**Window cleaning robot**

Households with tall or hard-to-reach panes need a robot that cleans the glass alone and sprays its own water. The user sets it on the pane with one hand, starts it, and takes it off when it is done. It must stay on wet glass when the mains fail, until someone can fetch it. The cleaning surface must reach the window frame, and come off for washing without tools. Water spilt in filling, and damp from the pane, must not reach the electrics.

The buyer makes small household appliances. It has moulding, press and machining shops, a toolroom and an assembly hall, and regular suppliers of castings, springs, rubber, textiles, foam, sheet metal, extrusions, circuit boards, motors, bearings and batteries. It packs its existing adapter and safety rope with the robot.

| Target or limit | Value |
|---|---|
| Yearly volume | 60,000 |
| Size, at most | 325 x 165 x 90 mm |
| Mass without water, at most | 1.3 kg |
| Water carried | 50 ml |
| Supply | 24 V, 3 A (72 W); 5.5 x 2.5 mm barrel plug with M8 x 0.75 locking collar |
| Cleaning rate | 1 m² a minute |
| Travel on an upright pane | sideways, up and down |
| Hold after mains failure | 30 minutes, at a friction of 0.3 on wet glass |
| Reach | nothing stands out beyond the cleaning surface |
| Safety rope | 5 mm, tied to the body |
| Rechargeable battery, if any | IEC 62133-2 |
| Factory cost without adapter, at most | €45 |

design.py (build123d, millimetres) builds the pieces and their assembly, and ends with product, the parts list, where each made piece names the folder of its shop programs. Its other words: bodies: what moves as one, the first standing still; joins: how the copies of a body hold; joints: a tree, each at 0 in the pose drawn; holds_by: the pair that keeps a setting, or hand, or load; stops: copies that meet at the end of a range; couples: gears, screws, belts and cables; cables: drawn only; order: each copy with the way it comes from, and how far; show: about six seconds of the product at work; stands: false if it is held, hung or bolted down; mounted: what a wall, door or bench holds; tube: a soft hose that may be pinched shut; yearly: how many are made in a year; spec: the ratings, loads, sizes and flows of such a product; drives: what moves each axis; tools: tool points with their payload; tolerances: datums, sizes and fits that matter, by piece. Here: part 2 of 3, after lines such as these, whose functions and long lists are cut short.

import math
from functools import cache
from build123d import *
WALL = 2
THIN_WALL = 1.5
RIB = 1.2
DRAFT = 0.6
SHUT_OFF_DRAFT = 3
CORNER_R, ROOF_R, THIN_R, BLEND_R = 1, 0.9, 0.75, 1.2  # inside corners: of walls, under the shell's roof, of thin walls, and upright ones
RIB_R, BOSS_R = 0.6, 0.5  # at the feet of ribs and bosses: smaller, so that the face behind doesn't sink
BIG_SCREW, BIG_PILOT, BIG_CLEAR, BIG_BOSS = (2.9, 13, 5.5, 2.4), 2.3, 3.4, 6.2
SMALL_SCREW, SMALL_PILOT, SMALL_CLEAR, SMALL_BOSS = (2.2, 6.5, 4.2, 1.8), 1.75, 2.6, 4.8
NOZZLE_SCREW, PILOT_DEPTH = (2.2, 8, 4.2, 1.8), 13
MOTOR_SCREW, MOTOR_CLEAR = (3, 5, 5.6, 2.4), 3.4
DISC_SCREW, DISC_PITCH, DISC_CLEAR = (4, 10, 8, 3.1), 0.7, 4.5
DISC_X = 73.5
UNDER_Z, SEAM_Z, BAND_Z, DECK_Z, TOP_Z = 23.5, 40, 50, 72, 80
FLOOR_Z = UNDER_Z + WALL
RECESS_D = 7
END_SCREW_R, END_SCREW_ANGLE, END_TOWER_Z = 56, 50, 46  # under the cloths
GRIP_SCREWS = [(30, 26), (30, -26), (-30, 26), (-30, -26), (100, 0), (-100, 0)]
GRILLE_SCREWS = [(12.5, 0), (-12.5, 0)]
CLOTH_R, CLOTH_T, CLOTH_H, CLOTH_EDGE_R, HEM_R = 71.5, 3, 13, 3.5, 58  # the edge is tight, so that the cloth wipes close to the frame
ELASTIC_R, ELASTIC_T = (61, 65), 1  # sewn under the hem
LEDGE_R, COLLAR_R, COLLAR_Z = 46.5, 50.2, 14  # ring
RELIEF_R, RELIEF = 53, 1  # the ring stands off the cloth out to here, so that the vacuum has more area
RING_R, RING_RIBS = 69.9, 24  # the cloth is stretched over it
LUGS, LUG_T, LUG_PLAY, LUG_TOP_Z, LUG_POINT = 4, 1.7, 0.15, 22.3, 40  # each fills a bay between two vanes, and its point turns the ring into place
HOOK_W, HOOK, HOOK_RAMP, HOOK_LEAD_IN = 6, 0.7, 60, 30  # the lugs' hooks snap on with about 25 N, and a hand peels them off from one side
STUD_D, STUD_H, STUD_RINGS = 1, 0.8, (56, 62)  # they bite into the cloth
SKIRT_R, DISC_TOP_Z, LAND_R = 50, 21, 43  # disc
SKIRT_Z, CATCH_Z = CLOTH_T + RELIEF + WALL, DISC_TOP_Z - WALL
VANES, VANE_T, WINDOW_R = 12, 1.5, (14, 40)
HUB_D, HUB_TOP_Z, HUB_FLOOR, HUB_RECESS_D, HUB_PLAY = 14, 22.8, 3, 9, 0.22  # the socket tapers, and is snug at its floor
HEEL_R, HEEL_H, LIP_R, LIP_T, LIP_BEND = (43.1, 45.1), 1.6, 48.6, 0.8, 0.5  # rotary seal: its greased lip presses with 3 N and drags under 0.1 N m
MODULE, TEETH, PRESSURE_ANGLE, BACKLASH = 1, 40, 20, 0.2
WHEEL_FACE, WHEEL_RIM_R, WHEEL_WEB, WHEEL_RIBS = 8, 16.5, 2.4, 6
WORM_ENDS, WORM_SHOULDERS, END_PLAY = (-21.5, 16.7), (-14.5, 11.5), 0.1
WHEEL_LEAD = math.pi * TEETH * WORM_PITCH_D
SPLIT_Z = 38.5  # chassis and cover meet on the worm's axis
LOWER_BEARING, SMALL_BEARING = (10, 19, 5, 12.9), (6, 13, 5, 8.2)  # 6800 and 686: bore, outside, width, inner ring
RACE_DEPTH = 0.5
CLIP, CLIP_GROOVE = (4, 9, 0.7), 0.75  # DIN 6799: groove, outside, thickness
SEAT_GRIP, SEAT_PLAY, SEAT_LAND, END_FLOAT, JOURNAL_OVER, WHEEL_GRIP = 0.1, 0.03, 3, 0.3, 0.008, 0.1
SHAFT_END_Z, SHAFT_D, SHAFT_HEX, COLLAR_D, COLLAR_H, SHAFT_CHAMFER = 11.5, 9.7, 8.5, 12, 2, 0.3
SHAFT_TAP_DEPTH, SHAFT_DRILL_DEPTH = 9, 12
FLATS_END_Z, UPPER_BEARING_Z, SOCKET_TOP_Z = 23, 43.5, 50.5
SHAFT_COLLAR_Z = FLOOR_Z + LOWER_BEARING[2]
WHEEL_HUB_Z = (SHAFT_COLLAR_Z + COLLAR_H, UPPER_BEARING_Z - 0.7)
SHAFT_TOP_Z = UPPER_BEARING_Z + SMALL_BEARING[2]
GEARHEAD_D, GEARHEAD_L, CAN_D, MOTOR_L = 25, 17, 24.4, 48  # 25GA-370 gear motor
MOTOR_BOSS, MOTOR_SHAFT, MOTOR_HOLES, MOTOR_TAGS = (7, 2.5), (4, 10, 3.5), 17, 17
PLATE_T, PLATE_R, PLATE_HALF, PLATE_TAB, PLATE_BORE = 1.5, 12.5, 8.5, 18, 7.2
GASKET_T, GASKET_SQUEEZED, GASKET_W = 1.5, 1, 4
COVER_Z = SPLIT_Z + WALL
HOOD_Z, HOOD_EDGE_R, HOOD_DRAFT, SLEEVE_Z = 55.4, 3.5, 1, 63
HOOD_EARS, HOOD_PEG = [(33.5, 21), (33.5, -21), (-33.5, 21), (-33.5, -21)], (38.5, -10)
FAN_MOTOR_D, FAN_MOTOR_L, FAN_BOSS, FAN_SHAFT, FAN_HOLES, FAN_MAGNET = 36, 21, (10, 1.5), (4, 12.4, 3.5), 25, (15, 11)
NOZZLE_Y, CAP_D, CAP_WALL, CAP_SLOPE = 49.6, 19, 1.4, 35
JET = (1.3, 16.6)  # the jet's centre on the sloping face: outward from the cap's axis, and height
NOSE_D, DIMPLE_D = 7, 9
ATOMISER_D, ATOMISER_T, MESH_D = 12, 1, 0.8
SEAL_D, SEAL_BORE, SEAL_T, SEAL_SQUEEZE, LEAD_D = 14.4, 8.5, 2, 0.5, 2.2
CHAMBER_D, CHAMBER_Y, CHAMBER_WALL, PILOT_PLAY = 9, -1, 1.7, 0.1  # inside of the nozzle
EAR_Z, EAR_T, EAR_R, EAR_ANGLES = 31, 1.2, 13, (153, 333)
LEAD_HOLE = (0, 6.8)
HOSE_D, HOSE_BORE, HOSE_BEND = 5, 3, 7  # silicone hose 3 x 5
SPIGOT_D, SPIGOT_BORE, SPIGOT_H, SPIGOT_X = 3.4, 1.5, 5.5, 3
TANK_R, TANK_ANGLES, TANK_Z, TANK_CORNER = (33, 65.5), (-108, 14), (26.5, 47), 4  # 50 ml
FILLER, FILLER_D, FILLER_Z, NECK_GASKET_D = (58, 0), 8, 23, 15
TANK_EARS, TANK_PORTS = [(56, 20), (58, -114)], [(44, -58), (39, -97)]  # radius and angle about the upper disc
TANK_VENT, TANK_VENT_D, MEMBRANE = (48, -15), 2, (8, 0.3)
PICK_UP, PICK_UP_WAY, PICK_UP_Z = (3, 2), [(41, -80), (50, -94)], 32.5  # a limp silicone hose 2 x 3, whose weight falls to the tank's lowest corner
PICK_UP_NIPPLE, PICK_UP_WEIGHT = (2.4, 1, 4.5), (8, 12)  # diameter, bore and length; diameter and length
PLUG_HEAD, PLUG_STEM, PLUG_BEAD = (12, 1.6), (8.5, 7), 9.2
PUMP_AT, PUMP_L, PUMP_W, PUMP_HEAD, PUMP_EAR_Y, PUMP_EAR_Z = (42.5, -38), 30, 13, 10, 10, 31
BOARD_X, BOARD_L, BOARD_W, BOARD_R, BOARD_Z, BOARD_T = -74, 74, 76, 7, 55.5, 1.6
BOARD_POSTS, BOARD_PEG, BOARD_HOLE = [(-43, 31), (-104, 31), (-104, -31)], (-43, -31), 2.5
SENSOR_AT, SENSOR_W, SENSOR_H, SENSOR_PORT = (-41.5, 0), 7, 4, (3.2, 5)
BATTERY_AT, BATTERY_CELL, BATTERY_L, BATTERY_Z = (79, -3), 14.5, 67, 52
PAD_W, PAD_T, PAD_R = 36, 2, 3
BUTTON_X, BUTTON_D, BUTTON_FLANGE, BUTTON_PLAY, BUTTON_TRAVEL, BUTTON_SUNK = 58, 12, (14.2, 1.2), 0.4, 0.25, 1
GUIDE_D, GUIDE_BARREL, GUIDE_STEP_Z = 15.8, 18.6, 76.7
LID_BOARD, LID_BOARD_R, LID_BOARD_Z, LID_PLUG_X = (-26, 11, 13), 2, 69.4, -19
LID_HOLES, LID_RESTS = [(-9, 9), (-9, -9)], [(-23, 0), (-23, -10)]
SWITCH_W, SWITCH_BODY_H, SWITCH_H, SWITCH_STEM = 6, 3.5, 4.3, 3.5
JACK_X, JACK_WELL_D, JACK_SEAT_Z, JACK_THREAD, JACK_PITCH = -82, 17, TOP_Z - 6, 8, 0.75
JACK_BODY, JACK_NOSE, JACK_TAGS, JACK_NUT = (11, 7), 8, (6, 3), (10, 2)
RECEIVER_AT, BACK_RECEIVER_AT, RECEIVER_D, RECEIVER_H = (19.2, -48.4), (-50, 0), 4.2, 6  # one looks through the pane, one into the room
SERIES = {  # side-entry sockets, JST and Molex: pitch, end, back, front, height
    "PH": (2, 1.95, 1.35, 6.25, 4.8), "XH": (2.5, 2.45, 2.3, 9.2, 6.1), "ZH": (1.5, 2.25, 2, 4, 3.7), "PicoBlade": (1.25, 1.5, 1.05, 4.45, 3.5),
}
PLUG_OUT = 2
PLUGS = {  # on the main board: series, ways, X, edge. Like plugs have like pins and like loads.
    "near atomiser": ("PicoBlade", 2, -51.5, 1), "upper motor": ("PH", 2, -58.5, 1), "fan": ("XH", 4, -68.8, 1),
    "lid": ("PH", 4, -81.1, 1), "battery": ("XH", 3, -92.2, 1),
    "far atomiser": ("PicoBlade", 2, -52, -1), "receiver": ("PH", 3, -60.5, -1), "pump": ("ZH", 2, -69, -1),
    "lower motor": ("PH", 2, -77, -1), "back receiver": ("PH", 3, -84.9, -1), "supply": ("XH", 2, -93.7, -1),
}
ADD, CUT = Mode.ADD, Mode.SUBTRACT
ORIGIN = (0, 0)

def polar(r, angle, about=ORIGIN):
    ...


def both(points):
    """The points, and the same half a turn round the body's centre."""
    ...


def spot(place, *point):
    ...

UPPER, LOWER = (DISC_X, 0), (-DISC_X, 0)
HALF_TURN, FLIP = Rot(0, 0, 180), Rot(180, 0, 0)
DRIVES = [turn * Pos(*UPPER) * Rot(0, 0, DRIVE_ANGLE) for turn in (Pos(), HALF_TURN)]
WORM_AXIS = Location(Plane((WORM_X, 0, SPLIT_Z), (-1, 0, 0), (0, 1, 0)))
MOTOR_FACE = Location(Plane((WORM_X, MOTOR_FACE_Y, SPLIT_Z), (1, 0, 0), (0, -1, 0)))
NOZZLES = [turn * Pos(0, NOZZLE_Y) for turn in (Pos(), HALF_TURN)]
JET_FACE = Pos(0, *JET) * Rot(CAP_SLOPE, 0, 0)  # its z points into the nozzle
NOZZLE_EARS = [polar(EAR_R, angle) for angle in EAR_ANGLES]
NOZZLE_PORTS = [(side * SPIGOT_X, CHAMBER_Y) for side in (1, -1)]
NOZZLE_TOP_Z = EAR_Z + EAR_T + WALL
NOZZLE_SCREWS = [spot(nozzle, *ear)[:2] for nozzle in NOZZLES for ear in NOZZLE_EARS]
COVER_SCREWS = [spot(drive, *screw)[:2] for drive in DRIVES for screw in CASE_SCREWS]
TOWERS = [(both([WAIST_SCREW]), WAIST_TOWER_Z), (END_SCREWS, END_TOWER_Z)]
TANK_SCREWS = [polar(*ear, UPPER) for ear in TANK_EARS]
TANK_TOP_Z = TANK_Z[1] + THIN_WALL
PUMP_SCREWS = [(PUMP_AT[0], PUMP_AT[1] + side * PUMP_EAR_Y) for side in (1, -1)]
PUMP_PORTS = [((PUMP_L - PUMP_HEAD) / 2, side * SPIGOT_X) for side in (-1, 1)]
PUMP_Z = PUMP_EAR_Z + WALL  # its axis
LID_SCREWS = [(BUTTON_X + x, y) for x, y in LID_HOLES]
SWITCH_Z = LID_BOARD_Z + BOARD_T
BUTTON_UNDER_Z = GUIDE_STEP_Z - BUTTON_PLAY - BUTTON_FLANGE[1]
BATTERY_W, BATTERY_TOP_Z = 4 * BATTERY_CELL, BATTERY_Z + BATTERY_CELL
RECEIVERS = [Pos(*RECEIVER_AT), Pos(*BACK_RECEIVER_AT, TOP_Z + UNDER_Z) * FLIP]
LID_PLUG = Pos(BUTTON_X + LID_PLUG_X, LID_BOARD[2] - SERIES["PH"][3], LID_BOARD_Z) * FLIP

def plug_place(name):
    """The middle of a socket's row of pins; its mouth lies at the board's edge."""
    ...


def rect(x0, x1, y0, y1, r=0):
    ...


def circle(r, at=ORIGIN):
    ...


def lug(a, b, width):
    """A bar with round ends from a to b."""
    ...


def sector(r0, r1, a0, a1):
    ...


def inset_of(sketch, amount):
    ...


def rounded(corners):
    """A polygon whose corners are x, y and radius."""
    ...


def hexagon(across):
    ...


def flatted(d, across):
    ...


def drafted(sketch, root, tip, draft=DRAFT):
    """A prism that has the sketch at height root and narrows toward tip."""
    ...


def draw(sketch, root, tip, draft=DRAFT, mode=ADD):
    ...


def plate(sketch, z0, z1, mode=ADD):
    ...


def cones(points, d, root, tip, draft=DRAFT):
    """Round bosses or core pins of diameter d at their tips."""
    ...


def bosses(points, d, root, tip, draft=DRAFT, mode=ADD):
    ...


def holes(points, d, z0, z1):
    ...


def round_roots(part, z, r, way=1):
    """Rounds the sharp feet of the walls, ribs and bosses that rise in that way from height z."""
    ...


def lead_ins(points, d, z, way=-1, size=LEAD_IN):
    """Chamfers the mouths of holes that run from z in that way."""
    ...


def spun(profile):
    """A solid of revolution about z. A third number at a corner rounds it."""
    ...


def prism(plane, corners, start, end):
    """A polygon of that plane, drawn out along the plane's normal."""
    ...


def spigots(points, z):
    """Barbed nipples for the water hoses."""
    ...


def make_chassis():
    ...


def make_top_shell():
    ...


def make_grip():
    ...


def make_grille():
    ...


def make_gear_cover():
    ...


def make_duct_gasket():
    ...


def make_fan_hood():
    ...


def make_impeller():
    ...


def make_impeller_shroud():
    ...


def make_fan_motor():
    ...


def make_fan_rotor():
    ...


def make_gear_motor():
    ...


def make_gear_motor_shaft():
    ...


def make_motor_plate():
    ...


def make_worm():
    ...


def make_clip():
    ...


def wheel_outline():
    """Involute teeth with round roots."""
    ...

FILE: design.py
@cache
def make_worm_wheel(blank=False):
    twist, foot = 360 * WHEEL_FACE / WHEEL_LEAD, SPLIT_Z - WHEEL_FACE / 2
    with BuildPart() as wheel:  # the teeth are helical, at the worm's lead angle
        if blank:
            plate(circle(MODULE * (TEETH + 2) / 2), foot, foot + WHEEL_FACE)
        else:
            add(Pos(0, 0, foot) * Rot(0, 0, -twist / 2) * Solid.extrude_linear_with_rotation(wheel_outline().faces()[0], (0, 0, 0), (0, 0, WHEEL_FACE), twist))
        for side, end in zip((-1, 1), WHEEL_HUB_Z):
            web = SPLIT_Z + side * WHEEL_WEB / 2
            bosses([ORIGIN], 2 * WHEEL_RIM_R, SPLIT_Z + side * WHEEL_FACE / 2, web, 2, CUT)
            bosses([ORIGIN], HUB_D, web, end, 1)
            with PolarLocations(0, WHEEL_RIBS):
                plate(rect(HUB_D / 2 - 1, WHEEL_RIM_R + 0.5, -RIB / 2, RIB / 2), web, web + side * WALL)
        plate(hexagon(SHAFT_HEX - WHEEL_GRIP), *WHEEL_HUB_Z, CUT)
        lead_ins([ORIGIN], SHAFT_HEX - WHEEL_GRIP, WHEEL_HUB_Z[0], 1, 0.8)
    return wheel.part


def shaft_profile():
    """Radius and height of each corner of the disc shaft, from the disc's end."""
    seat, lower, upper, c = SHAFT_D / 2, (LOWER_BEARING[0] + JOURNAL_OVER) / 2, (SMALL_BEARING[0] + JOURNAL_OVER) / 2, SHAFT_CHAMFER
    return [(seat - c, SHAFT_END_Z), (seat, SHAFT_END_Z + c), (seat, FLOOR_Z - 1), (lower, FLOOR_Z - 0.5), (lower, SHAFT_COLLAR_Z), (COLLAR_D / 2, SHAFT_COLLAR_Z),
            (COLLAR_D / 2, WHEEL_HUB_Z[0]), (seat, WHEEL_HUB_Z[0]), (seat, UPPER_BEARING_Z - c), (seat - c, UPPER_BEARING_Z), (upper, UPPER_BEARING_Z),
            (upper, SHAFT_TOP_Z - c), (upper - c, SHAFT_TOP_Z)]


@cache
def make_disc_shaft():
    with BuildPart() as shaft:
        add(spun([(0, SHAFT_END_Z), *shaft_profile(), (0, SHAFT_TOP_Z)]))
        for z0, z1 in ((SHAFT_END_Z, FLATS_END_Z), (WHEEL_HUB_Z[0], UPPER_BEARING_Z)):
            plate(circle(COLLAR_D) - hexagon(SHAFT_HEX), z0, z1, CUT)
        holes([ORIGIN], DISC_SCREW[0], SHAFT_END_Z, SHAFT_END_Z + SHAFT_TAP_DEPTH)
        holes([ORIGIN], DISC_SCREW[0] - DISC_PITCH, SHAFT_END_Z, SHAFT_END_Z + SHAFT_DRILL_DEPTH)
    return shaft.part


@cache
def bearing_ring(size, outer):
    bore, outside, width, ring = size
    r0, r1 = (ring / 2 + 0.05, outside / 2) if outer else (bore / 2, ring / 2)
    race = lambda r, half: [(r, width / 2 - half), (r - RACE_DEPTH, width / 2), (r, width / 2 + half)]
    with BuildPart() as part:
        if outer:  # with the seals, which lie below its faces, and a rib for the balls
            add(spun([(r0, 0.3), (r1 - 1, 0.3), (r1 - 1, 0), (r1, 0, 0.2), (r1, width, 0.2), (r1 - 1, width), (r1 - 1, width - 0.3), (r0, width - 0.3), *race(r0, 0.7)[::-1]]))
        else:
            add(spun([(r0, 0, 0.2), (r1, 0), *race(r1, 0.7), (r1, width), (r0, width, 0.2)]))
    return part.part


@cache
def make_disc():
    (centre, catch), inner, under = WINDOW_R, SKIRT_R - WALL, CATCH_Z - WALL
    half, edge, hub = VANE_T / 2, SKIRT_Z + 0.5, HUB_D / 2
    vane = [(half, CATCH_Z), (half - 0.13, edge + 1), (0.25, edge)]  # its edge is pointed, like the ring's lugs
    with BuildPart() as disc:  # the seal's lip runs on the land, and the ring's hooks catch over the step inside it
        add(spun([(inner + 0.05, SKIRT_Z), (SKIRT_R + 0.05, SKIRT_Z), (SKIRT_R - 0.1, DISC_TOP_Z, 0.5), (LAND_R, DISC_TOP_Z), (LAND_R - 0.2, CATCH_Z, CORNER_R), (catch, CATCH_Z),
                  (catch, under + 1), (catch + 1, under), (LAND_R + WALL - 0.2, under, CORNER_R), (LAND_R + WALL, CATCH_Z, CORNER_R), (inner - 0.1, CATCH_Z, CORNER_R)]))
        add(spun([(0, SKIRT_Z), (hub - 0.1, SKIRT_Z), (hub + 0.04, CATCH_Z, CORNER_R), (centre, CATCH_Z), (centre, DISC_TOP_Z), (hub + 0.02, DISC_TOP_Z, BOSS_R), (hub, HUB_TOP_Z), (0, HUB_TOP_Z)]))
        with PolarLocations(0, VANES):
            add(prism(Plane.YZ, [*vane, *((-y, z) for y, z in vane[::-1])], hub - 1.2, inner + 1))
        flanks = disc.faces().filter_by(GeomType.PLANE).filter_by(lambda face: abs(face.normal_at().Z) < 0.1)
        fillet(flanks.edges().filter_by(lambda root: root.length < centre), THIN_R)  # where the vanes join hub, step and skirt
        draw(hexagon(SHAFT_HEX + HUB_PLAY), HUB_TOP_Z, SHAFT_END_Z, mode=CUT)
        lead_ins([ORIGIN], SHAFT_HEX + HUB_PLAY, HUB_TOP_Z, size=0.8)
        bosses([ORIGIN], HUB_RECESS_D, SKIRT_Z, SHAFT_END_Z - HUB_FLOOR, mode=CUT)
        holes([ORIGIN], DISC_CLEAR, SKIRT_Z, SHAFT_END_Z)
    return disc.part


@cache
def make_rotary_seal():
    (bore, heel), root, tip = HEEL_R, UNDER_Z - HEEL_H, DISC_TOP_Z - LIP_BEND
    with BuildPart() as seal:  # the lip points outward, so that the vacuum shuts it
        add(spun([(bore, UNDER_Z), (bore, root), (heel - 0.3, root), (LIP_R - 0.3, tip), (LIP_R, tip + LIP_T), (heel, root + LIP_T), (heel, UNDER_Z)]))
    return seal.part


LUG_X = WINDOW_R[1] - 0.3  # the lug's outer face
HOOK_X = WINDOW_R[1] + HOOK


def hook_ramp(x):
    """Height of a hook's underside, which bears on the edge of the disc's step."""
    return CATCH_Z + (x - math.sqrt(WINDOW_R[1] ** 2 - (HOOK_W / 2) ** 2)) / math.tan(math.radians(HOOK_RAMP))


def under_hook():
    """The room under a hook, which is open down through the ring."""
    x0, x1, half, root = LUG_X - 0.3, HOOK_X + 0.3, HOOK_W / 2 + 0.1, CLOTH_T + RELIEF
    face, sides = ((LUG_TOP_Z - root) * math.tan(math.radians(draft)) for draft in (DRAFT, SHUT_OFF_DRAFT))
    sections = [Pos(0, 0, root) * rect(x0, x1 + sides, -half - sides, half + sides), Pos(0, 0, LUG_TOP_Z) * rect(x0 + face, x1, -half, half)]
    below_ramp = prism(Plane.XZ, [(x0, 0), (LEDGE_R, 0), (LEDGE_R, hook_ramp(LEDGE_R)), (x0, hook_ramp(x0))], -HOOK_W, HOOK_W)
    return Solid.make_loft([section.wires()[0] for section in sections], True) & below_ramp


def hooked_lug():
    """A pointed leaf in the middle of a bay, with its hook and the tab that it stands on."""
    bay, inner, nose = math.radians(180 / VANES), LUG_X - LUG_T, hook_ramp(HOOK_X) + 0.3
    flank = lambda x: x * math.tan(bay) - (VANE_T / 2 - 0.2 + LUG_PLAY) / math.cos(bay)
    foot = lambda x1: rounded([(inner, -flank(inner), 0.3), (x1, -flank(x1), 0.3), (x1, flank(x1), 0.3), (inner, flank(inner), 0.3)])
    spread = 0.3 + LUG_TOP_Z * math.tan(math.radians(LUG_POINT))
    crest = HOOK_X - (LUG_TOP_Z - nose) * math.tan(math.radians(HOOK_LEAD_IN))
    with BuildPart(mode=Mode.PRIVATE) as leaf:
        draw(foot(LUG_X), SKIRT_Z, LUG_TOP_Z)
        add(prism(Plane.XZ, [(inner + 1, CATCH_Z - 1), (HOOK_X, CATCH_Z - 1), (HOOK_X, nose), (crest, LUG_TOP_Z), (inner + 1, LUG_TOP_Z)], -HOOK_W / 2, HOOK_W / 2))
        add(prism(Plane.YZ, [(-spread, 0), (spread, 0), (0.3, LUG_TOP_Z), (-0.3, LUG_TOP_Z)], 0, RING_R), mode=Mode.INTERSECT)
        plate(foot(LEDGE_R + 0.5), CLOTH_T + RELIEF, SKIRT_Z)
        add(under_hook(), mode=CUT)
    return leaf.part


@cache
def make_cloth_ring():
    rim, top, edge = RING_R, CLOTH_H - CLOTH_T, CLOTH_EDGE_R - CLOTH_T
    bore, collar, floor, ledge = COLLAR_R + 0.1, COLLAR_R + WALL, CLOTH_T + WALL, CLOTH_T + RELIEF
    with BuildPart() as ring:  # the disc's skirt seals on the ledge
        add(spun([(LEDGE_R, ledge), (RELIEF_R, ledge), (RELIEF_R + RELIEF, CLOTH_T), (rim, CLOTH_T, edge), (rim, top, 1.5), (rim - WALL - 0.2, top), (rim - WALL - 0.3, floor, CORNER_R),
                  (collar + RELIEF, floor), (collar, SKIRT_Z), (collar - 0.1, COLLAR_Z), (bore + 0.8, COLLAR_Z), (bore, COLLAR_Z - 1.5), (COLLAR_R, SKIRT_Z), (LEDGE_R, SKIRT_Z)]))
        with PolarLocations(0, RING_RIBS):
            draw(rect(collar - 1, rim - 1.6, -RIB / 2, RIB / 2), floor, top - ELASTIC_T - 0.3)
            bosses([(r, 0) for r in STUD_RINGS], STUD_D, CLOTH_T, CLOTH_T - STUD_H, 20)
        with PolarLocations(0, LUGS, 180 / VANES):
            add(hooked_lug())
    return ring.part


@cache
def make_hem_elastic():
    with BuildPart() as band:
        plate(circle(ELASTIC_R[1]) - circle(ELASTIC_R[0]), CLOTH_H - CLOTH_T - ELASTIC_T, CLOTH_H - CLOTH_T)
    return band.part


@cache
def make_cloth():
    rim, top = CLOTH_R - CLOTH_T, CLOTH_H - CLOTH_T
    with BuildPart() as cloth:
        add(spun([(0, 0), (CLOTH_R, 0, CLOTH_EDGE_R), (CLOTH_R, CLOTH_H, CLOTH_T + 1.5), (HEM_R, CLOTH_H), (HEM_R, top, CLOTH_T - 0.1), (rim, top, 1.5),
                  (rim, CLOTH_T, CLOTH_EDGE_R - CLOTH_T), (0, CLOTH_T)]))
    return cloth.part


# ---------------------------------------------------------------- spray

def behind_jet(depth):
    """All that lies outside a plane at that depth under the cap's sloping face."""
    return JET_FACE * Solid.make_box(60, 60, 30, Plane((-30, -30, depth - 30)))


def nozzle_flange(z0, z1):
    plate(circle(CAP_D / 2 + 0.1), z0, z1)
    for ear in NOZZLE_EARS:
        plate(lug(ORIGIN, ear, SMALL_BOSS + 0.4), z0, z1)
    holes(NOZZLE_EARS, SMALL_CLEAR, z0, z1)


def cap_bore(play=0):
    return cones([ORIGIN], CAP_D - 0.4 - 2 * CAP_WALL - play, EAR_Z + EAR_T, 5)[0]


@cache
def make_nozzle_cap():
    top, bottom = EAR_Z + EAR_T, 5
    with BuildPart() as cap:
        bosses([ORIGIN], CAP_D - 0.4, EAR_Z, bottom)
        add(behind_jet(0), mode=CUT)
        fillet(cap.faces().sort_by(Axis.Z)[0].edges(), 0.8)
        nozzle_flange(EAR_Z, top)
        add(cap_bore() - behind_jet(CAP_WALL), mode=CUT)
        lead_ins([ORIGIN], CAP_D - 2 * CAP_WALL + 0.1, top)
        with Locations(JET_FACE):
            add(spun([(0, 0), (DIMPLE_D / 2, 0), (NOSE_D / 2, 1), (NOSE_D / 2, CAP_WALL), (0, CAP_WALL)]), mode=CUT)
    return cap.part


@cache
def make_atomiser():
    nose, back = NOSE_D / 2 - 0.15, CAP_WALL + ATOMISER_T
    with BuildPart() as atomiser:
        add(spun([(MESH_D / 2, 0), (nose, 0, 0.3), (nose, CAP_WALL), (ATOMISER_D / 2, CAP_WALL), (ATOMISER_D / 2, back), (2.2, back), (2.2, 0.6), (MESH_D / 2, 0.4)]))
    return atomiser.part


@cache
def make_atomiser_seal():
    with BuildPart() as seal:
        add(spun([(ATOMISER_D / 2, 0), (SEAL_D / 2, 0), (SEAL_D / 2, ATOMISER_T + SEAL_T), (SEAL_BORE / 2, ATOMISER_T + SEAL_T), (SEAL_BORE / 2, ATOMISER_T), (ATOMISER_D / 2, ATOMISER_T)]))
        plate(rect(-LEAD_D / 2, LEAD_D / 2, ATOMISER_D / 2 - 1, SEAL_D), 0, ATOMISER_T, CUT)  # for the leads, on the dry side
    return seal.part


@cache
def make_nozzle_body():
    flange, narrow = EAR_Z + EAR_T, CHAMBER_D * math.cos(math.radians(CAP_SLOPE))
    chamber = lambda grow: lug(*(((CHAMBER_D - narrow) / 2 * side, CHAMBER_Y) for side in (-1, 1)), narrow + 2 * grow)  # oval, so that its slanted mouth is round
    with BuildPart() as body:  # water passes through the chamber behind the atomiser
        draw(chamber(CHAMBER_WALL + 0.2), flange, 10)
        with PolarLocations(0, 4, 45):  # ribs centre the body in the cap, and take the seal's side force
            draw(rect(0, CAP_D / 2, -THIN_WALL / 2, THIN_WALL / 2), flange, 10)
        add(cap_bore(PILOT_PLAY), mode=Mode.INTERSECT)
        add(behind_jet(CAP_WALL + ATOMISER_T + SEAL_T - SEAL_SQUEEZE), mode=CUT)
        nozzle_flange(flange, NOZZLE_TOP_Z)
        spigots(NOZZLE_PORTS, NOZZLE_TOP_Z)
        draw(chamber(0.1), 10, flange - 0.4, mode=CUT)
        holes(NOZZLE_PORTS, SPIGOT_BORE, flange - 1, NOZZLE_TOP_Z + SPIGOT_H)
        plate(lug(LEAD_HOLE, (0, CAP_D), LEAD_D), flange, NOZZLE_TOP_Z, CUT)  # the atomiser's lead is laid in from the side
    return body.part


@cache
def tank_outline():
    """A sector round the upper gear case, notched for one of the shell's screws."""
    with BuildSketch() as outline:
        add(sector(*TANK_R, *TANK_ANGLES))
        add(lug(polar(END_SCREW_R, -END_SCREW_ANGLE), polar(2 * END_SCREW_R, -END_SCREW_ANGLE), RECESS_D + 6), mode=CUT)
        fillet([v for v in outline.vertices() if min(abs(math.hypot(v.X, v.Y) - r) for r in TANK_R) < 0.01], TANK_CORNER)
    return outline.sketch


@cache
def make_tank():
    bottom, top = TANK_Z
    with BuildPart() as tank:
        draw(tank_outline(), top, bottom, 1)
        fillet(tank.edges().group_by(Axis.Z)[0], THIN_R + THIN_WALL)
        add(drafted(tank_outline(), top, bottom, 1) & cones([polar(*FILLER)], NECK_GASKET_D + 1, bottom + WALL + THIN_R, bottom, 10)[0])  # flat land for the neck's gasket
        draw(inset_of(tank_outline(), THIN_WALL), top, bottom + THIN_WALL, 1, CUT)
        round_roots(tank, bottom + THIN_WALL, THIN_R)
        bosses([polar(*FILLER)], FILLER_D + 2 * THIN_WALL, bottom, FILLER_Z)
        holes([polar(*FILLER)], FILLER_D, FILLER_Z, bottom + THIN_WALL)
    return tank.part


@cache
def make_tank_lid():
    under, ports, (nipple, bore, length) = TANK_Z[1], [polar(*port) for port in TANK_PORTS], PICK_UP_NIPPLE
    with BuildPart() as lid:  # drawn as welded, without the ridge that melts
        plate(tank_outline(), under, TANK_TOP_Z)
        for (r, angle), end in zip(TANK_EARS, TANK_ANGLES[::-1]):
            plate(lug(polar(r, end), polar(r, angle), 7), under, TANK_TOP_Z)
        plate(inset_of(tank_outline(), THIN_WALL + 0.1) - inset_of(tank_outline(), THIN_WALL + 0.1 + RIB), under - THIN_WALL, under)
        spigots(ports, TANK_TOP_Z)
        bosses(ports[:1], nipple, under, under - length)
        holes(ports[:1], bore, under - length, TANK_TOP_Z)
        holes([polar(*TANK_VENT)], TANK_VENT_D, under, TANK_TOP_Z)
        holes(ports[:1], SPIGOT_BORE, under + 0.5, TANK_TOP_Z + SPIGOT_H)
        holes(ports[1:], SPIGOT_BORE, under, TANK_TOP_Z + SPIGOT_H)
        holes([polar(*ear) for ear in TANK_EARS], BIG_CLEAR, under, TANK_TOP_Z)
    return lid.part


@cache
def make_vent_membrane():
    with BuildPart() as membrane:  # lets air in as the tank empties, and no water out
        plate(circle(MEMBRANE[0] / 2), 0, MEMBRANE[1])
    return membrane.part


@cache
def make_neck_gasket():
    with BuildPart() as gasket:  # keeps what is spilt in filling out of the housing
        plate(circle(NECK_GASKET_D / 2) - circle(FILLER_D / 2 + THIN_WALL), 0, GASKET_T)
    return gasket.part


@cache
def make_pick_up_weight():
    (nipple, bore, length), (d, long) = PICK_UP_NIPPLE, PICK_UP_WEIGHT
    with BuildPart() as weight:
        add(spun([(bore / 2 + 0.25, -length), (nipple / 2 - 0.2, -length), (nipple / 2, 1 - length), (nipple / 2, 0), (d / 2, 0, 2), (d / 2, long, 2), (bore / 2 + 0.25, long)]))
    return weight.part


@cache
def make_filler_plug():
    (head, thick), (stem, length), neck = PLUG_HEAD, PLUG_STEM, TANK_Z[0] + THIN_WALL - FILLER_Z
    with BuildPart() as plug:  # its bead springs out behind the tank's floor
        add(spun([(0, -thick), (head / 2, -thick), (head / 2, 0), (stem / 2, 0), (stem / 2, neck), (PLUG_BEAD / 2, neck + 0.4), (stem / 2 - 0.7, length),
                  (stem / 2 - 2, length), (stem / 2 - 2, 0), (0, 0)]))
        plate(lug(ORIGIN, (0, -9), 6), -thick, -thick / 4)
    return plug.part


@cache
def make_pump():
    half, head = PUMP_W / 2, PUMP_L / 2 - PUMP_HEAD
    with BuildPart() as pump:
        add(Solid.make_cylinder(half - 0.5, PUMP_L - 1, Plane((-PUMP_L / 2, 0, 0), (0, 1, 0), (1, 0, 0))))
        plate(rect(head, PUMP_L / 2, -half, half, 1), -half, half)
        plate(lug((0, -PUMP_EAR_Y), (0, PUMP_EAR_Y), 6), -WALL, 0)
        holes(both([(0, PUMP_EAR_Y)]), SMALL_CLEAR, -WALL, 0)
        spigots(PUMP_PORTS, half)
        holes(PUMP_PORTS, SPIGOT_BORE, 0, half + SPIGOT_H)
        plate(lug(*PUMP_PORTS, 3), -2, 1, CUT)  # the diaphragm's chamber
        with Locations(*[(-PUMP_L / 2, side * 3.5) for side in (1, -1)]):
            plate(rect(-2, 0, -0.2, 0.2), -0.7, 0.7)
    return pump.part


def hose(*path, size=(HOSE_D, HOSE_BORE)):
    with BuildPart() as tube:
        with BuildLine() as way:
            FilletPolyline(*path, radius=HOSE_BEND)
        with BuildSketch(Plane(path[0], z_dir=(0, 0, 1))):
            Circle(size[0] / 2)
            Circle(size[1] / 2, mode=CUT)
        sweep(path=way.line)
    return tube.part


TANK_OUT, TANK_IN = (polar(*port, UPPER) for port in TANK_PORTS)
PUMP_IN, PUMP_OUT = ((PUMP_AT[0] + x, PUMP_AT[1] + y) for x, y in PUMP_PORTS)
PUMP_TOP_Z = PUMP_Z + PUMP_W / 2
# The robot works with the tank on top. Water enters each nozzle by the lower port and leaves by the upper one, and so carries the air out.
(NEAR_IN, NEAR_OUT), (FAR_IN, FAR_OUT) = (sorted(spot(nozzle, *port)[:2] for port in NOZZLE_PORTS) for nozzle in NOZZLES)
LOW_RUN, HOOD_RUN, HIGH_RUN, RUN_X = 51, 58.5, 61.5, 27  # heights of the hoses, and where they pass the fan motor
FEED_RUN, LINK_KNEE_Z, LINK_RISE = 55, 43, (-1, -38)  # at the far nozzle the link hose leans onto the hood, and the feed hose passes over it
PICK_UP_RUN = [Vector(*polar(*point, UPPER), PICK_UP_Z) for point in PICK_UP_WAY]
PICK_UP_END = Location(Plane(PICK_UP_RUN[1], z_dir=PICK_UP_RUN[1] - PICK_UP_RUN[0]))


@cache
def make_pick_up_hose():
    return hose((*TANK_OUT, TANK_Z[1]), (*TANK_OUT, PICK_UP_Z), *PICK_UP_RUN, size=PICK_UP)


@cache
def make_suction_hose():
    return hose((*TANK_OUT, TANK_TOP_Z), (*TANK_OUT, HIGH_RUN), (66, -47, HIGH_RUN), (*PUMP_IN, HIGH_RUN), (*PUMP_IN, PUMP_TOP_Z))


@cache
def make_feed_hose():
    return hose((*PUMP_OUT, PUMP_TOP_Z), (*PUMP_OUT, LOW_RUN + 2), (*FAR_IN, FEED_RUN), (*FAR_IN, NOZZLE_TOP_Z))


@cache
def make_link_hose():
    return hose((*FAR_OUT, NOZZLE_TOP_Z), (*FAR_OUT, LINK_KNEE_Z), (*LINK_RISE, HOOD_RUN), (-RUN_X, -27, HOOD_RUN), (-RUN_X, 27, HOOD_RUN),
                (-RUN_X, 44, LOW_RUN + 3), (*NEAR_IN, LOW_RUN), (*NEAR_IN, NOZZLE_TOP_Z))


@cache
def make_return_hose():
    return hose((*NEAR_OUT, NOZZLE_TOP_Z), (*NEAR_OUT, LOW_RUN), (RUN_X, 27, HOOD_RUN), (RUN_X, -20, HOOD_RUN), (42, -35.5, HIGH_RUN), (*TANK_IN, HIGH_RUN), (*TANK_IN, TANK_TOP_Z))


@cache
def make_pressure_hose():
    with BuildPart() as tube:
        plate(circle(HOSE_D / 2) - circle(HOSE_BORE / 2), COVER_Z, BOARD_Z - SENSOR_H - 0.3)
    return tube.part

# ---------------------------------------------------------------- electrics

@cache
def make_main_board():
    with BuildPart() as board:
        plate(rect(-BOARD_L / 2, BOARD_L / 2, -BOARD_W / 2, BOARD_W / 2, BOARD_R), 0, BOARD_T)
        holes([(x - BOARD_X, y) for x, y in [*BOARD_POSTS, BOARD_PEG]], BOARD_HOLE, 0, BOARD_T)
    return board.part


@cache
def make_lid_board():
    with BuildPart() as board:
        plate(rect(LID_BOARD[0], LID_BOARD[1], -LID_BOARD[2], LID_BOARD[2], LID_BOARD_R), 0, BOARD_T)
        holes(LID_HOLES, BOARD_HOLE, 0, BOARD_T)
    return board.part


def ways_of(series, ways):
    return [(k - (ways - 1) / 2) * SERIES[series][0] for k in range(ways)]


@cache
def connector(series, ways):
    """A keyed socket with its plug in it; the leads leave toward -y."""
    # Only the socket is soldered, and the plug comes with its lead; the two are drawn as one piece
    pitch, end, back, front, high = SERIES[series]
    half, cavity = ways_of(series, ways)[-1] + end, min(0.4 * pitch, 0.8)
    with BuildPart() as pair:
        plate(rect(-half, half, -front, back), 0, high)
        plate(rect(0.3 - half, half - 0.3, -front - PLUG_OUT, -front), 0.6, high - 0.5)
        plate(rect(-0.6, 0.6, -front, 3 - front), high - 0.5, high, CUT)
        with Locations(*[(x, -front - PLUG_OUT) for x in ways_of(series, ways)]):
            plate(rect(-cavity, cavity, 0, 1), high / 2 - cavity - 0.2, high / 2 + cavity + 0.2, CUT)
    return pair.part


@cache
def make_pressure_sensor():
    with BuildPart() as sensor:
        plate(rect(-SENSOR_W / 2, SENSOR_W / 2, -SENSOR_W / 2, SENSOR_W / 2, 0.5), 0, SENSOR_H)
        bosses([ORIGIN], SENSOR_PORT[0], SENSOR_H, SENSOR_H + SENSOR_PORT[1], 1)
        holes([ORIGIN], 1, SENSOR_H - 1, SENSOR_H + SENSOR_PORT[1])
    return sensor.part


@cache
def make_battery():
    with BuildPart() as pack:  # four 14650 cells in a shrink sleeve
        with BuildSketch(Plane.YZ):
            with Locations((0, BATTERY_CELL / 2)):
                SlotOverall(BATTERY_W, BATTERY_CELL)
        extrude(amount=BATTERY_L / 2, both=True)
        fillet(pack.faces().filter_by(Axis.X).edges(), 1)
    return pack.part


@cache
def make_battery_pad():
    with BuildPart() as pad:
        plate(rect(-PAD_W / 2, PAD_W / 2, -PAD_W / 2, PAD_W / 2, PAD_R), 0, PAD_T)
    return pad.part


@cache
def make_switch():
    with BuildPart() as body:
        plate(rect(-SWITCH_W / 2, SWITCH_W / 2, -SWITCH_W / 2, SWITCH_W / 2), 0, SWITCH_BODY_H)
        with GridLocations(7.5, 4.5, 2, 2):
            plate(rect(-0.75, 0.75, -0.35, 0.35), 0, 0.3)
        holes([ORIGIN], SWITCH_STEM + 0.2, SWITCH_BODY_H - 0.8 - BUTTON_TRAVEL, SWITCH_BODY_H)
    return body.part


@cache
def make_switch_stem():
    with BuildPart() as stem:
        bosses([ORIGIN], SWITCH_STEM, SWITCH_BODY_H - 0.8, SWITCH_H, 0)
    return stem.part


@cache
def make_button():
    (flange, thick), r, top, stem = BUTTON_FLANGE, BUTTON_D / 2, TOP_Z - BUTTON_SUNK, SWITCH_Z + SWITCH_H
    under = BUTTON_UNDER_Z
    with BuildPart() as button:
        add(spun([(0, stem), (1.2, stem), (1.3, top - THIN_WALL), (r - THIN_WALL - 0.1, top - THIN_WALL), (r - THIN_WALL, under), (flange / 2, under),
                  (flange / 2, under + thick), (r, under + thick), (r - 0.06, top, 0.6), (0, top)]))
    return button.part


@cache
def make_light_guide():
    bore, room, roof = BUTTON_D / 2 + 0.2, BUTTON_FLANGE[0] / 2 + 0.55, TOP_Z - WALL
    with BuildPart() as guide:  # a clear ring round the button, lit from the lid board
        add(spun([(room + 0.08, SWITCH_Z), (GUIDE_BARREL / 2, SWITCH_Z), (GUIDE_BARREL / 2 - 0.1, roof - 0.1), (GUIDE_D / 2, roof - 0.1), (GUIDE_D / 2 - 0.03, TOP_Z),
                  (bore, TOP_Z), (bore + 0.04, GUIDE_STEP_Z), (room, GUIDE_STEP_Z)]))
    return guide.part


@cache
def make_dc_socket():
    (d, length), (apart, tag) = JACK_BODY, JACK_TAGS
    with BuildPart() as jack:  # takes a 5.5 x 2.5 barrel plug with an M8 x 0.75 locking nut
        plate(flatted(JACK_THREAD, JACK_THREAD - 0.8), 0, JACK_NOSE)
        bosses([ORIGIN], d, 0, -length, 0)
        holes([ORIGIN], 5.7, JACK_NOSE - 9.5, JACK_NOSE)
        bosses([ORIGIN], 2.45, JACK_NOSE - 9.5, JACK_NOSE - 1, 0)
        with Locations(*both([(apart / 2, 0)])):
            plate(rect(-1.1, 1.1, -0.2, 0.2), -length - tag, -length)
    return jack.part


@cache
def make_socket_nut():
    with BuildPart() as nut:
        with BuildSketch():
            RegularPolygon(JACK_NUT[0] / 2, 6, major_radius=False)
            Circle(JACK_THREAD / 2, mode=CUT)
        extrude(amount=JACK_NUT[1])
    return nut.part


@cache
def make_receiver_window():
    r, bore, top = RECEIVER_D / 2 + RIB, RECEIVER_D / 2 + 0.05, FLOOR_Z + RIB
    with BuildPart() as window:
        add(spun([(0, UNDER_Z), (r, UNDER_Z), (r, FLOOR_Z), (r + 0.8, FLOOR_Z), (r + 0.8, top), (bore, top), (bore, UNDER_Z + RIB), (0, UNDER_Z + RIB)]))
    return window.part


@cache
def make_receiver():
    with BuildPart() as receiver:
        add(spun([(0, 0), (RECEIVER_D / 2, 0, 0.8), (RECEIVER_D / 2, RECEIVER_H), (0, RECEIVER_H)]))
    return receiver.part


@cache
def screw(size, pointed=True):
    """A pan head screw with a cross recess."""
    d, length, head, high = size
    tip, point = (0.1 * d, 0.8 * d) if pointed else (0.38 * d, 0.12 * d)
    with BuildPart() as part:
        add(spun([(0, -length), (tip, -length), (d / 2, point - length), (d / 2, 0), (head / 2, 0), (head / 2, high, 0.5 * high), (0, high)]))
        with PolarLocations(0, 2, 0, 180):
            plate(rect(-0.26 * head, 0.26 * head, -0.06 * head, 0.06 * head), 0.4 * high, high, CUT)
    return part.part


# ---------------------------------------------------------------- assembly

HANG = Location(Plane((0, 0, DISC_X + CLOTH_R), (0, 0, 1), (0, 1, 0)))  # upright on the pane, cloths toward -y
SPINDLES = [HANG * drive for drive in DRIVES]
JETS = [HANG * nozzle for nozzle in NOZZLES]
MOTOR_SCREW_PLACES = [spindle * MOTOR_FACE * Pos(0, side * MOTOR_HOLES / 2, PLATE_T) for spindle in SPINDLES for side in (1, -1)]
WORM_BEARING_PLACES = [spindle * WORM_AXIS * Pos(0, 0, y) for spindle in SPINDLES for y in (WORM_SHOULDERS[0] - SMALL_BEARING[2], WORM_SHOULDERS[1])]
FAN_FACE = HANG * Pos(0, 0, HOOD_Z) * FLIP


def down(points, z):
    """Screws that are driven toward the glass."""
    return [HANG * Pos(x, y, z) for x, y in points]


def up(points, z):
    return [place * FLIP for place in down(points, z)]


def plugs(series, ways):
    return [HANG * plug_place(name) for name, kind in PLUGS.items() if kind[:2] == (series, ways)]


if __name__ == "__main__":
    big, small, metric = screw(BIG_SCREW), screw(SMALL_SCREW), screw(MOTOR_SCREW, False)
    assembly = Compound(children=[
        HANG * make_chassis(),  # Chassis-1
        HANG * make_top_shell(),  # Top shell-1
        HANG * make_grip(),  # Grip-1
        HANG * make_grille(),  # Grille-1
        HANG * make_gear_cover(),  # Gear cover-1
        HANG * Pos(0, 0, SPLIT_Z - GASKET_T) * make_duct_gasket(),  # Duct gasket-1
        HANG * make_fan_hood(),  # Fan hood-1
        FAN_FACE * make_fan_motor(),  # Fan motor-1
        FAN_FACE * make_fan_rotor(),  # Fan rotor-1
        HANG * make_impeller(),  # Impeller-1
        HANG * make_impeller_shroud(),  # Impeller shroud-1
        *[place * MOTOR_FACE * make_gear_motor() for place in SPINDLES],  # Gear motor
        *[place * MOTOR_FACE * make_gear_motor_shaft() for place in SPINDLES],  # Gear motor shaft
        *[place * MOTOR_FACE * make_motor_plate() for place in SPINDLES],  # Motor plate
        *[place * WORM_AXIS * make_worm() for place in SPINDLES],  # Worm
        *[place * bearing_ring(SMALL_BEARING, False) for place in WORM_BEARING_PLACES],  # Worm bearing inner ring
        *[place * bearing_ring(SMALL_BEARING, True) for place in WORM_BEARING_PLACES],  # Worm bearing outer ring
        *[place * Pos(0, 0, -CLIP[2]) * make_clip() for place in WORM_BEARING_PLACES[::2]],  # Worm clip
        *[place * make_worm_wheel() for place in SPINDLES],  # Worm wheel
        *[place * make_disc_shaft() for place in SPINDLES],  # Disc shaft
        *[place * Pos(0, 0, FLOOR_Z) * bearing_ring(LOWER_BEARING, False) for place in SPINDLES],  # Chassis bearing inner ring
        *[place * Pos(0, 0, FLOOR_Z) * bearing_ring(LOWER_BEARING, True) for place in SPINDLES],  # Chassis bearing outer ring
        *[place * Pos(0, 0, UPPER_BEARING_Z) * bearing_ring(SMALL_BEARING, False) for place in SPINDLES],  # Cover bearing inner ring
        *[place * Pos(0, 0, UPPER_BEARING_Z) * bearing_ring(SMALL_BEARING, True) for place in SPINDLES],  # Cover bearing outer ring
        *[place * make_rotary_seal() for place in SPINDLES],  # Rotary seal
        *[place * make_disc() for place in SPINDLES],  # Disc
        *[place * make_cloth_ring() for place in SPINDLES],  # Cloth ring
        *[place * make_cloth() for place in SPINDLES],  # Cloth
        *[place * make_hem_elastic() for place in SPINDLES],  # Hem elastic
        *[place * make_nozzle_cap() for place in JETS],  # Nozzle cap
        *[place * JET_FACE * make_atomiser() for place in JETS],  # Atomiser
        *[place * JET_FACE * Pos(0, 0, CAP_WALL) * make_atomiser_seal() for place in JETS],  # Atomiser seal
        *[place * make_nozzle_body() for place in JETS],  # Nozzle body
        HANG * Pos(*UPPER) * make_tank(),  # Tank-1
        HANG * Pos(*UPPER) * make_tank_lid(),  # Tank lid-1
        HANG * Pos(*polar(*TANK_VENT, UPPER), TANK_TOP_Z) * make_vent_membrane(),  # Vent membrane-1
        HANG * make_pick_up_hose(),  # Pick-up hose-1
        HANG * PICK_UP_END * make_pick_up_weight(),  # Pick-up weight-1
        HANG * Pos(*polar(*FILLER, UPPER), TANK_Z[0] - GASKET_T) * make_neck_gasket(),  # Neck gasket-1
        HANG * Pos(*polar(*FILLER, UPPER), FILLER_Z) * make_filler_plug(),  # Filler plug-1
        HANG * Pos(*PUMP_AT, PUMP_Z) * make_pump(),  # Pump-1
        HANG * make_suction_hose(),  # Suction hose-1
        HANG * make_feed_hose(),  # Feed hose-1
        HANG * make_link_hose(),  # Link hose-1
        HANG * make_return_hose(),  # Return hose-1
        HANG * Pos(*SENSOR_AT) * make_pressure_hose(),  # Pressure hose-1
        HANG * Pos(BOARD_X, 0, BOARD_Z) * make_main_board(),  # Main board-1
        HANG * Pos(*SENSOR_AT, BOARD_Z) * FLIP * make_pressure_sensor(),  # Pressure sensor-1
        *[place * connector("PH", 2) for place in plugs("PH", 2)],  # Two-way connector
        *[place * connector("PicoBlade", 2) for place in plugs("PicoBlade", 2)],  # Atomiser connector
        plugs("ZH", 2)[0] * connector("ZH", 2),  # Pump connector-1
        *[place * connector("PH", 3) for place in plugs("PH", 3)],  # Receiver connector
        *[place * connector("PH", 4) for place in [*plugs("PH", 4), HANG * LID_PLUG]],  # Lid connector
        plugs("XH", 2)[0] * connector("XH", 2),  # Supply connector-1
        plugs("XH", 3)[0] * connector("XH", 3),  # Battery connector-1
        plugs("XH", 4)[0] * connector("XH", 4),  # Fan connector-1
        HANG * Pos(*UPPER, SOCKET_TOP_Z) * make_battery_pad(),  # Battery pad-1
        HANG * Pos(*BATTERY_AT, BATTERY_Z) * make_battery(),  # Battery-1
        HANG * Pos(BUTTON_X, 0, LID_BOARD_Z) * make_lid_board(),  # Lid board-1
        HANG * Pos(BUTTON_X, 0, SWITCH_Z) * make_switch(),  # Switch-1
        HANG * Pos(BUTTON_X, 0, SWITCH_Z) * make_switch_stem(),  # Switch stem-1
        HANG * Pos(BUTTON_X, 0) * make_button(),  # Button-1
        HANG * Pos(BUTTON_X, 0) * make_light_guide(),  # Light guide-1
        HANG * Pos(JACK_X, 0, JACK_SEAT_Z - WALL) * make_dc_socket(),  # DC socket-1
        HANG * Pos(JACK_X, 0, JACK_SEAT_Z) * make_socket_nut(),  # Socket nut-1
        *[HANG * place * make_receiver_window() for place in RECEIVERS],  # Receiver window
        *[HANG * place * Pos(0, 0, UNDER_Z + RIB) * make_receiver() for place in RECEIVERS],  # Remote receiver
        *[place * big for points, top in TOWERS for place in up(points, top - WALL)],  # Shell screw
        *[place * big for place in down(COVER_SCREWS, COVER_Z) + down(HOOD_EARS, COVER_Z + WALL)],  # Cover screw
        *[place * big for place in down(TANK_SCREWS, TANK_TOP_Z)],  # Tank screw
        *[place * small for place in up(GRILLE_SCREWS, UNDER_Z - THIN_WALL)],  # Grille screw
        *[place * screw(NOZZLE_SCREW) for place in down(NOZZLE_SCREWS, NOZZLE_TOP_Z)],  # Nozzle screw
        *[place * small for place in down(PUMP_SCREWS, PUMP_Z)],  # Pump screw
        *[place * small for place in down(BOARD_POSTS, BOARD_Z + BOARD_T) + up(LID_SCREWS, LID_BOARD_Z)],  # Board screw
        *[place * small for place in up(GRIP_SCREWS, DECK_Z - WALL)],  # Grip screw
        *[place * metric for place in MOTOR_SCREW_PLACES + up(both([(FAN_HOLES / 2, 0)]), HOOD_Z - WALL)],  # Motor screw, nylon patch
        *[place * screw(DISC_SCREW, False) for place in up([UPPER, LOWER], SHAFT_END_Z - HUB_FLOOR)],  # Disc screw, nylon patch
    ])


# ---------------------------------------------------------------- product

def at(*point):
    """A point of the body's frame, as the robot hangs."""
    return [round(v, 3) for v in spot(HANG, *point)]


def toward(*way):
    return [round(a - b, 4) for a, b in zip(spot(HANG, *way), spot(HANG, 0, 0, 0))]


def axis_of(place):
    return toward(*place.z_axis.direction)


def copies(name, *numbers):
    return [f"{name}-{n}" for n in numbers]


def made(name, material, finish, **more):
    return {name: {"folder": name.lower().replace(" ", "_"), "material": material, "finish": finish, **more}}


def bought(name, sold_as, material, finish, grams, **more):
    return {name: {"bought": sold_as, "material": material, "finish": finish, "grams": grams, **more}}


def thread(male, d, pitch, start, end):
    return {"male": male, "d": d, "pitch": pitch, "from": list(start), "to": list(end)}


def cable(d, colour, *points):
    """A lead that follows this line of points in the body, rounding its corners."""
    legs = [(Vector(a), Vector(b)) for a, b in zip(points, points[1:])]
    places = [legs[0][0], *((a + b) / 2 for a, b in legs[1:-1]), legs[-1][1]]
    return {"d": d, "finish": f"{colour} plastic", "through": [["body", at(*place), toward(*(b - a).normalized())] for place, (a, b) in zip(places, legs)]}


def mouths(place, series, ways, ahead):
    """For each way of a plug: where its wire leaves, and a point straight ahead."""
    front, high = SERIES[series][3:]
    return [[spot(place, x, -front - PLUG_OUT - out, high / 2) for out in (0, ahead)] for x in ways_of(series, ways)]


def loom(name, d, colours, points, ends):
    """Wires from a plug of the main board, one above another through these points, each to its own end."""
    starts = mouths(plug_place(name), *PLUGS[name][:2], 6.5 * d)
    rises = [((len(colours) - 1) / 2 - k) * d for k in range(len(colours))]
    return [cable(d, colour, *start, *((x, y, z + rise) for x, y, z in points), *end) for colour, start, rise, end in zip(colours, starts, rises, ends)]


def tags(drive):
    """The ways to a gear motor's two solder tags."""
    return [[spot(drive * MOTOR_FACE, side * MOTOR_TAGS / 2, rise, -MOTOR_L - behind) for rise, behind in ((10, 4), (1.1, 2.2))] for side in (1, -1)]


def into_nozzle(nozzle):
    """The ways of an atomiser's two wires through the nozzle body."""
    way = [(LEAD_HOLE[1], NOZZLE_TOP_Z + 8), (LEAD_HOLE[1], NOZZLE_TOP_Z), (LEAD_HOLE[1], EAR_Z - 3), (LEAD_HOLE[1] + 0.7, JET[1] + 6)]
    return [[*(spot(nozzle, x, y, z) for y, z in way), spot(nozzle * JET_FACE, x, ATOMISER_D / 2, CAP_WALL + ATOMISER_T / 2)] for x in (0.45, -0.45)]


def step(*names, way=None, travel=60, **more):
    return {"put": list(names), **({"from": toward(*way), "travel": travel} if way else {}), **more}


def group(name, *steps):
    return {"group": name, "steps": list(steps)}


ABOVE, BELOW = (0, 0, 1), (0, 0, -1)
MOTOR_SCREWS, DISC_SCREWS = "Motor screw, nylon patch", "Disc screw, nylon patch"  # a liquid lock would crack the ABS


def nozzle_steps(n):
    inward = [2 * v for v in axis_of(NOZZLES[n - 1] * JET_FACE)]
    return [group(f"nozzle {n}", step(f"Nozzle cap-{n}"), *({"put": [f"{name}-{n}"], "path": [inward, toward(0, 0, 30)]} for name in ("Atomiser", "Atomiser seal")),
                  step(f"Nozzle body-{n}", way=ABOVE)),
            step(f"@nozzle {n}", way=ABOVE), step(*copies("Nozzle screw", 2 * n - 1, 2 * n), way=ABOVE)]


def drive_steps(n):
    front = tuple((DRIVES[n - 1] * MOTOR_FACE).z_axis.direction)
    back, outward = tuple(-v for v in front), tuple(DRIVES[n - 1].x_axis.direction)
    bearing = lambda name, k=n: (f"{name} bearing inner ring-{k}", f"{name} bearing outer ring-{k}")
    # The chassis bearing is pressed in by its outer ring. The wheel is wound into the worm by hand, and a sleeve through the floor
    # then backs the bearing's inner ring while the shaft is pressed home.
    return [step(*bearing("Chassis"), way=ABOVE),
            group(f"spindle {n}", step(f"Disc shaft-{n}"), step(f"Worm wheel-{n}", way=ABOVE), step(*bearing("Cover"), way=ABOVE)),
            group(f"worm {n}", step(f"Worm-{n}"), step(*bearing("Worm", 2 * n - 1), way=front), step(f"Worm clip-{n}", way=outward), step(*bearing("Worm", 2 * n), way=back)),
            group(f"drive {n}", step(f"Gear motor-{n}", f"Gear motor shaft-{n}"), step(f"Motor plate-{n}", way=front),
                  step(*copies(MOTOR_SCREWS, 2 * n - 1, 2 * n), way=front), step(f"@worm {n}", way=front)),
            step(f"@drive {n}", way=ABOVE), step(f"@spindle {n}", way=ABOVE, lead=round(WHEEL_LEAD), at=at(*spot(DRIVES[n - 1], 0, 0, SPLIT_Z)))]


def pad_steps(n):
    return [step(f"Rotary seal-{n}", way=BELOW), step(f"Disc-{n}", way=BELOW), step(f"{DISC_SCREWS}-{n}", way=BELOW),
            group(f"cloth {n}", step(f"Cloth-{n}"), step(f"Hem elastic-{n}", way=ABOVE)),
            group(f"pad {n}", step(f"Cloth ring-{n}"), step(f"@cloth {n}", way=BELOW)), step(f"@pad {n}", way=BELOW)]


def spindle(n):
    return [f"{name}-{n}" for name in ("Disc", "Disc shaft", DISC_SCREWS, "Worm wheel", "Cloth ring", "Cloth", "Hem elastic", "Chassis bearing inner ring", "Cover bearing inner ring")]


def worm(n):
    return [f"Worm-{n}", f"Gear motor shaft-{n}", f"Worm clip-{n}", *copies("Worm bearing inner ring", 2 * n - 1, 2 * n)]


GREY, BLACK = "#636365 plastic", "#1d1d1f plastic"
PAIR = ("red", "black")
GEAR_MOTOR = "gear motor 25GA-370, 24 V 12 W, spur gearbox 9.6:1, 825 rpm, 0.085 N m, with suppression capacitors"
FAN_MOTOR = "brushless motor 3621 with Hall commutation board, 12 to 24 V 36 W, current limit 1.5 A, 20000 rpm, 0.014 N m, two ball bearings, ventilated"
SWITCH = "tactile switch 6 x 6 x 4.3, surface mount, 3.5 N"
DC_SOCKET = "DC barrel socket 5.5 x 2.5, M8 x 0.75 with panel nut, 24 V 5 A"
HOSES = {"Suction hose": 1.1, "Feed hose": 1.2, "Link hose": 2.3, "Return hose": 2.2, "Pressure hose": 0.2}
SCREWS = {"Shell screw": ("TAPPING 2.9x13", 6), "Cover screw": ("TAPPING 2.9x13", 10), "Tank screw": ("TAPPING 2.9x13", 2),
          "Grille screw": ("TAPPING 2.2x6.5", 2), "Nozzle screw": ("TAPPING 2.2x8", 4), "Pump screw": ("TAPPING 2.2x6.5", 2),
          "Board screw": ("TAPPING 2.2x6.5", 5), "Grip screw": ("TAPPING 2.2x6.5", 6), MOTOR_SCREWS: ("ISO7045 M3x5", 6), DISC_SCREWS: ("ISO7045 M4x10", 2)}
CONNECTORS = {"Two-way connector": ("PH", 2), "Atomiser connector": ("PicoBlade", 2), "Pump connector": ("ZH", 2), "Receiver connector": ("PH", 3), "Lid connector": ("PH", 4),
              "Supply connector": ("XH", 2), "Battery connector": ("XH", 3), "Fan connector": ("XH", 4)}
SERIES_SOLD_AS = {"PH": ("JST", "2 A"), "XH": ("JST", "3 A"), "ZH": ("JST", "1 A"), "PicoBlade": ("Molex", "1 A 125 V")}
BOARD_PLUGS = [f"{name}-{n + 1}" for name, kind in CONNECTORS.items() for n in range(len(plugs(*kind)))]
every = lambda name: copies(name, *range(1, SCREWS[name][1] + 1))
MOVING = {"upper disc": spindle(1), "upper worm": worm(1), "lower worm": worm(2),
          "fan": ["Fan rotor-1", "Impeller-1", "Impeller shroud-1"], "button": ["Button-1", "Switch stem-1"]}
BODY_COPIES = [
    *(f"{name}-1" for name in ("Chassis", "Top shell", "Grip", "Grille", "Gear cover", "Duct gasket", "Fan hood", "Fan motor", "Tank", "Tank lid", "Vent membrane", "Pick-up hose",
                               "Pick-up weight", "Neck gasket", "Filler plug", "Pump", *HOSES, "Main board", "Pressure sensor", "Battery pad", "Battery", "Lid board", "Switch",
                               "Light guide", "DC socket", "Socket nut")),
    *(copy for name in ("Gear motor", "Motor plate", "Chassis bearing outer ring", "Cover bearing outer ring", "Rotary seal", "Nozzle cap", "Atomiser", "Atomiser seal", "Nozzle body",
                        "Receiver window", "Remote receiver") for copy in copies(name, 1, 2)),
    *copies("Worm bearing outer ring", 1, 2, 3, 4), *BOARD_PLUGS, "Lid connector-2", *(copy for name in SCREWS if name != DISC_SCREWS for copy in every(name))]
PUMP_TAG_X = PUMP_AT[0] - PUMP_L / 2 - 1
JACK_TAG_Z = JACK_SEAT_Z - WALL - JACK_BODY[1] - JACK_TAGS[1] + 0.8

product = {
    "name": "Twin-disc window cleaning robot with two sprays",
    "yearly": 60000,
    "pieces": {
        **made("Chassis", "ABS", GREY), **made("Top shell", "ABS", BLACK), **made("Grip", "ABS", BLACK), **made("Grille", "ABS", GREY),
        **made("Gear cover", "ABS", BLACK), **made("Duct gasket", "foam", "#303030 foam"), **made("Fan hood", "ABS", BLACK),
        **made("Impeller", "PA6-GF30", "#d8d4c8 plastic"), **made("Impeller shroud", "PA6-GF30", "#d8d4c8 plastic"),
        **made("Motor plate", "galvanised steel DX51D", "zinc steel"), **made("Worm", "brass C360", "brass"),
        **made("Worm wheel", "acetal (POM)", "white plastic"),  # each mesh is packed with 2 g of PTFE grease
        **made("Disc shaft", "stainless steel 303", "stainless steel", threads=[thread(False, DISC_SCREW[0], DISC_PITCH, (0, 0, SHAFT_END_Z), (0, 0, SHAFT_END_Z + SHAFT_TAP_DEPTH))]),
        **made("Rotary seal", "rubber NBR", "black rubber"), **made("Disc", "ABS", BLACK), **made("Cloth ring", "PP", BLACK),
        **made("Cloth", "fabric", "#4ba3dd fabric"),  # cut round, and gathered into this shape by the elastic that is sewn into its hem
        **bought("Hem elastic", "knitted elastic 4 x 1, cut to length and sewn into a loop", "rubber NR", "#4ba3dd fabric", 1),
        **made("Nozzle cap", "ABS", BLACK), **made("Atomiser seal", "silicone", "white rubber"), **made("Nozzle body", "ABS", BLACK),
        **made("Tank", "ABS", "#e4e4e0 plastic"), **made("Tank lid", "ABS", "#e4e4e0 plastic"), **made("Filler plug", "silicone", "black rubber"),
        **made("Neck gasket", "foam", "#303030 foam"),
        **made("Main board", "FR4", "green"), **made("Lid board", "FR4", "green"), **made("Battery pad", "foam", "#303030 foam"),
        **made("Button", "ABS", GREY), **made("Light guide", "PC", "clear"), **made("Receiver window", "PC", "#2a1418 plastic"),
        **bought("Fan motor", FAN_MOTOR, "galvanised steel DX51D", "zinc steel", 72, threads=[thread(False, 3, 0.5, (x, 0, 0), (x, 0, -4)) for x in (FAN_HOLES / 2, -FAN_HOLES / 2)]),
        **bought("Fan rotor", FAN_MOTOR, "stainless steel 420", "stainless steel", 17),
        **bought("Gear motor", GEAR_MOTOR, "steel", "zinc steel", 86, threads=[thread(False, 3, 0.5, (0, y, 0), (0, y, -5)) for y in (MOTOR_HOLES / 2, -MOTOR_HOLES / 2)]),
        **bought("Gear motor shaft", GEAR_MOTOR, "steel", "steel", 1.9),
        "Worm clip": {"bought": f"DIN6799 {CLIP[0]}"},
        **{f"{name} bearing {ring} ring": {"bought": f"BEARING {size}"} for name, size in (("Chassis", 6800), ("Cover", 686), ("Worm", 686)) for ring in ("inner", "outer")},
        **bought("Atomiser", "piezo mesh atomiser 12 mm with nose, 160 kHz 1 W, twin lead", "PPS, piezo ceramic and stainless mesh", BLACK, 0.5),
        **bought("Pump", "micro diaphragm water pump 3 V 0.6 W, 60 ml/min, 0.3 bar", "PP and steel", "#c8c8c8 plastic", 14),
        **{name: {"bought": "silicone hose 3 x 5, cut to length", "material": "silicone", "finish": "#e8e8e8 rubber", "grams": grams, "tube": HOSE_D} for name, grams in HOSES.items()},
        **bought("Pick-up hose", "silicone hose 2 x 3, 40 Shore A, cut to length", "silicone", "#e8e8e8 rubber", 0.2, tube=PICK_UP[0]),
        **bought("Pick-up weight", "weighted tank pick-up 8 x 12 with strainer, for 2 mm hose", "stainless steel 304", "stainless steel", 4.4),
        **bought("Vent membrane", "self-adhesive ePTFE vent 8 mm on a polyester carrier, oleophobic, holds 0.5 bar of water", "polyester", "white plastic", 0.02),
        **bought("Pressure sensor", "pressure sensor XGZP6859D, -10 to 0 kPa, 3.3 V, I2C", "PPS", BLACK, 0.4),
        **{name: {"bought": f"{maker} {series} side-entry socket with keyed plug, {ways} ways, {rating}", "material": "PA66", "finish": "#efe9d8 plastic", "grams": 0.2 * ways}
           for name, (series, ways) in CONNECTORS.items() for maker, rating in [SERIES_SOLD_AS[series]]},
        **bought("Battery", "lithium-ion pack 4S 14650, 14.8 V 1.25 Ah 18.5 Wh, 3 A, with protection board and thermistor", "cells in PVC sleeve", "#1450c8 plastic", 116),
        **bought("Switch", SWITCH, "PA6", BLACK, 0.25), **bought("Switch stem", SWITCH, "POM", GREY, 0.03),
        **bought("DC socket", DC_SOCKET, "brass, nickel-plated", "nickel", 4.5, threads=[thread(True, JACK_THREAD, JACK_PITCH, (0, 0, 0), (0, 0, JACK_NOSE))]),
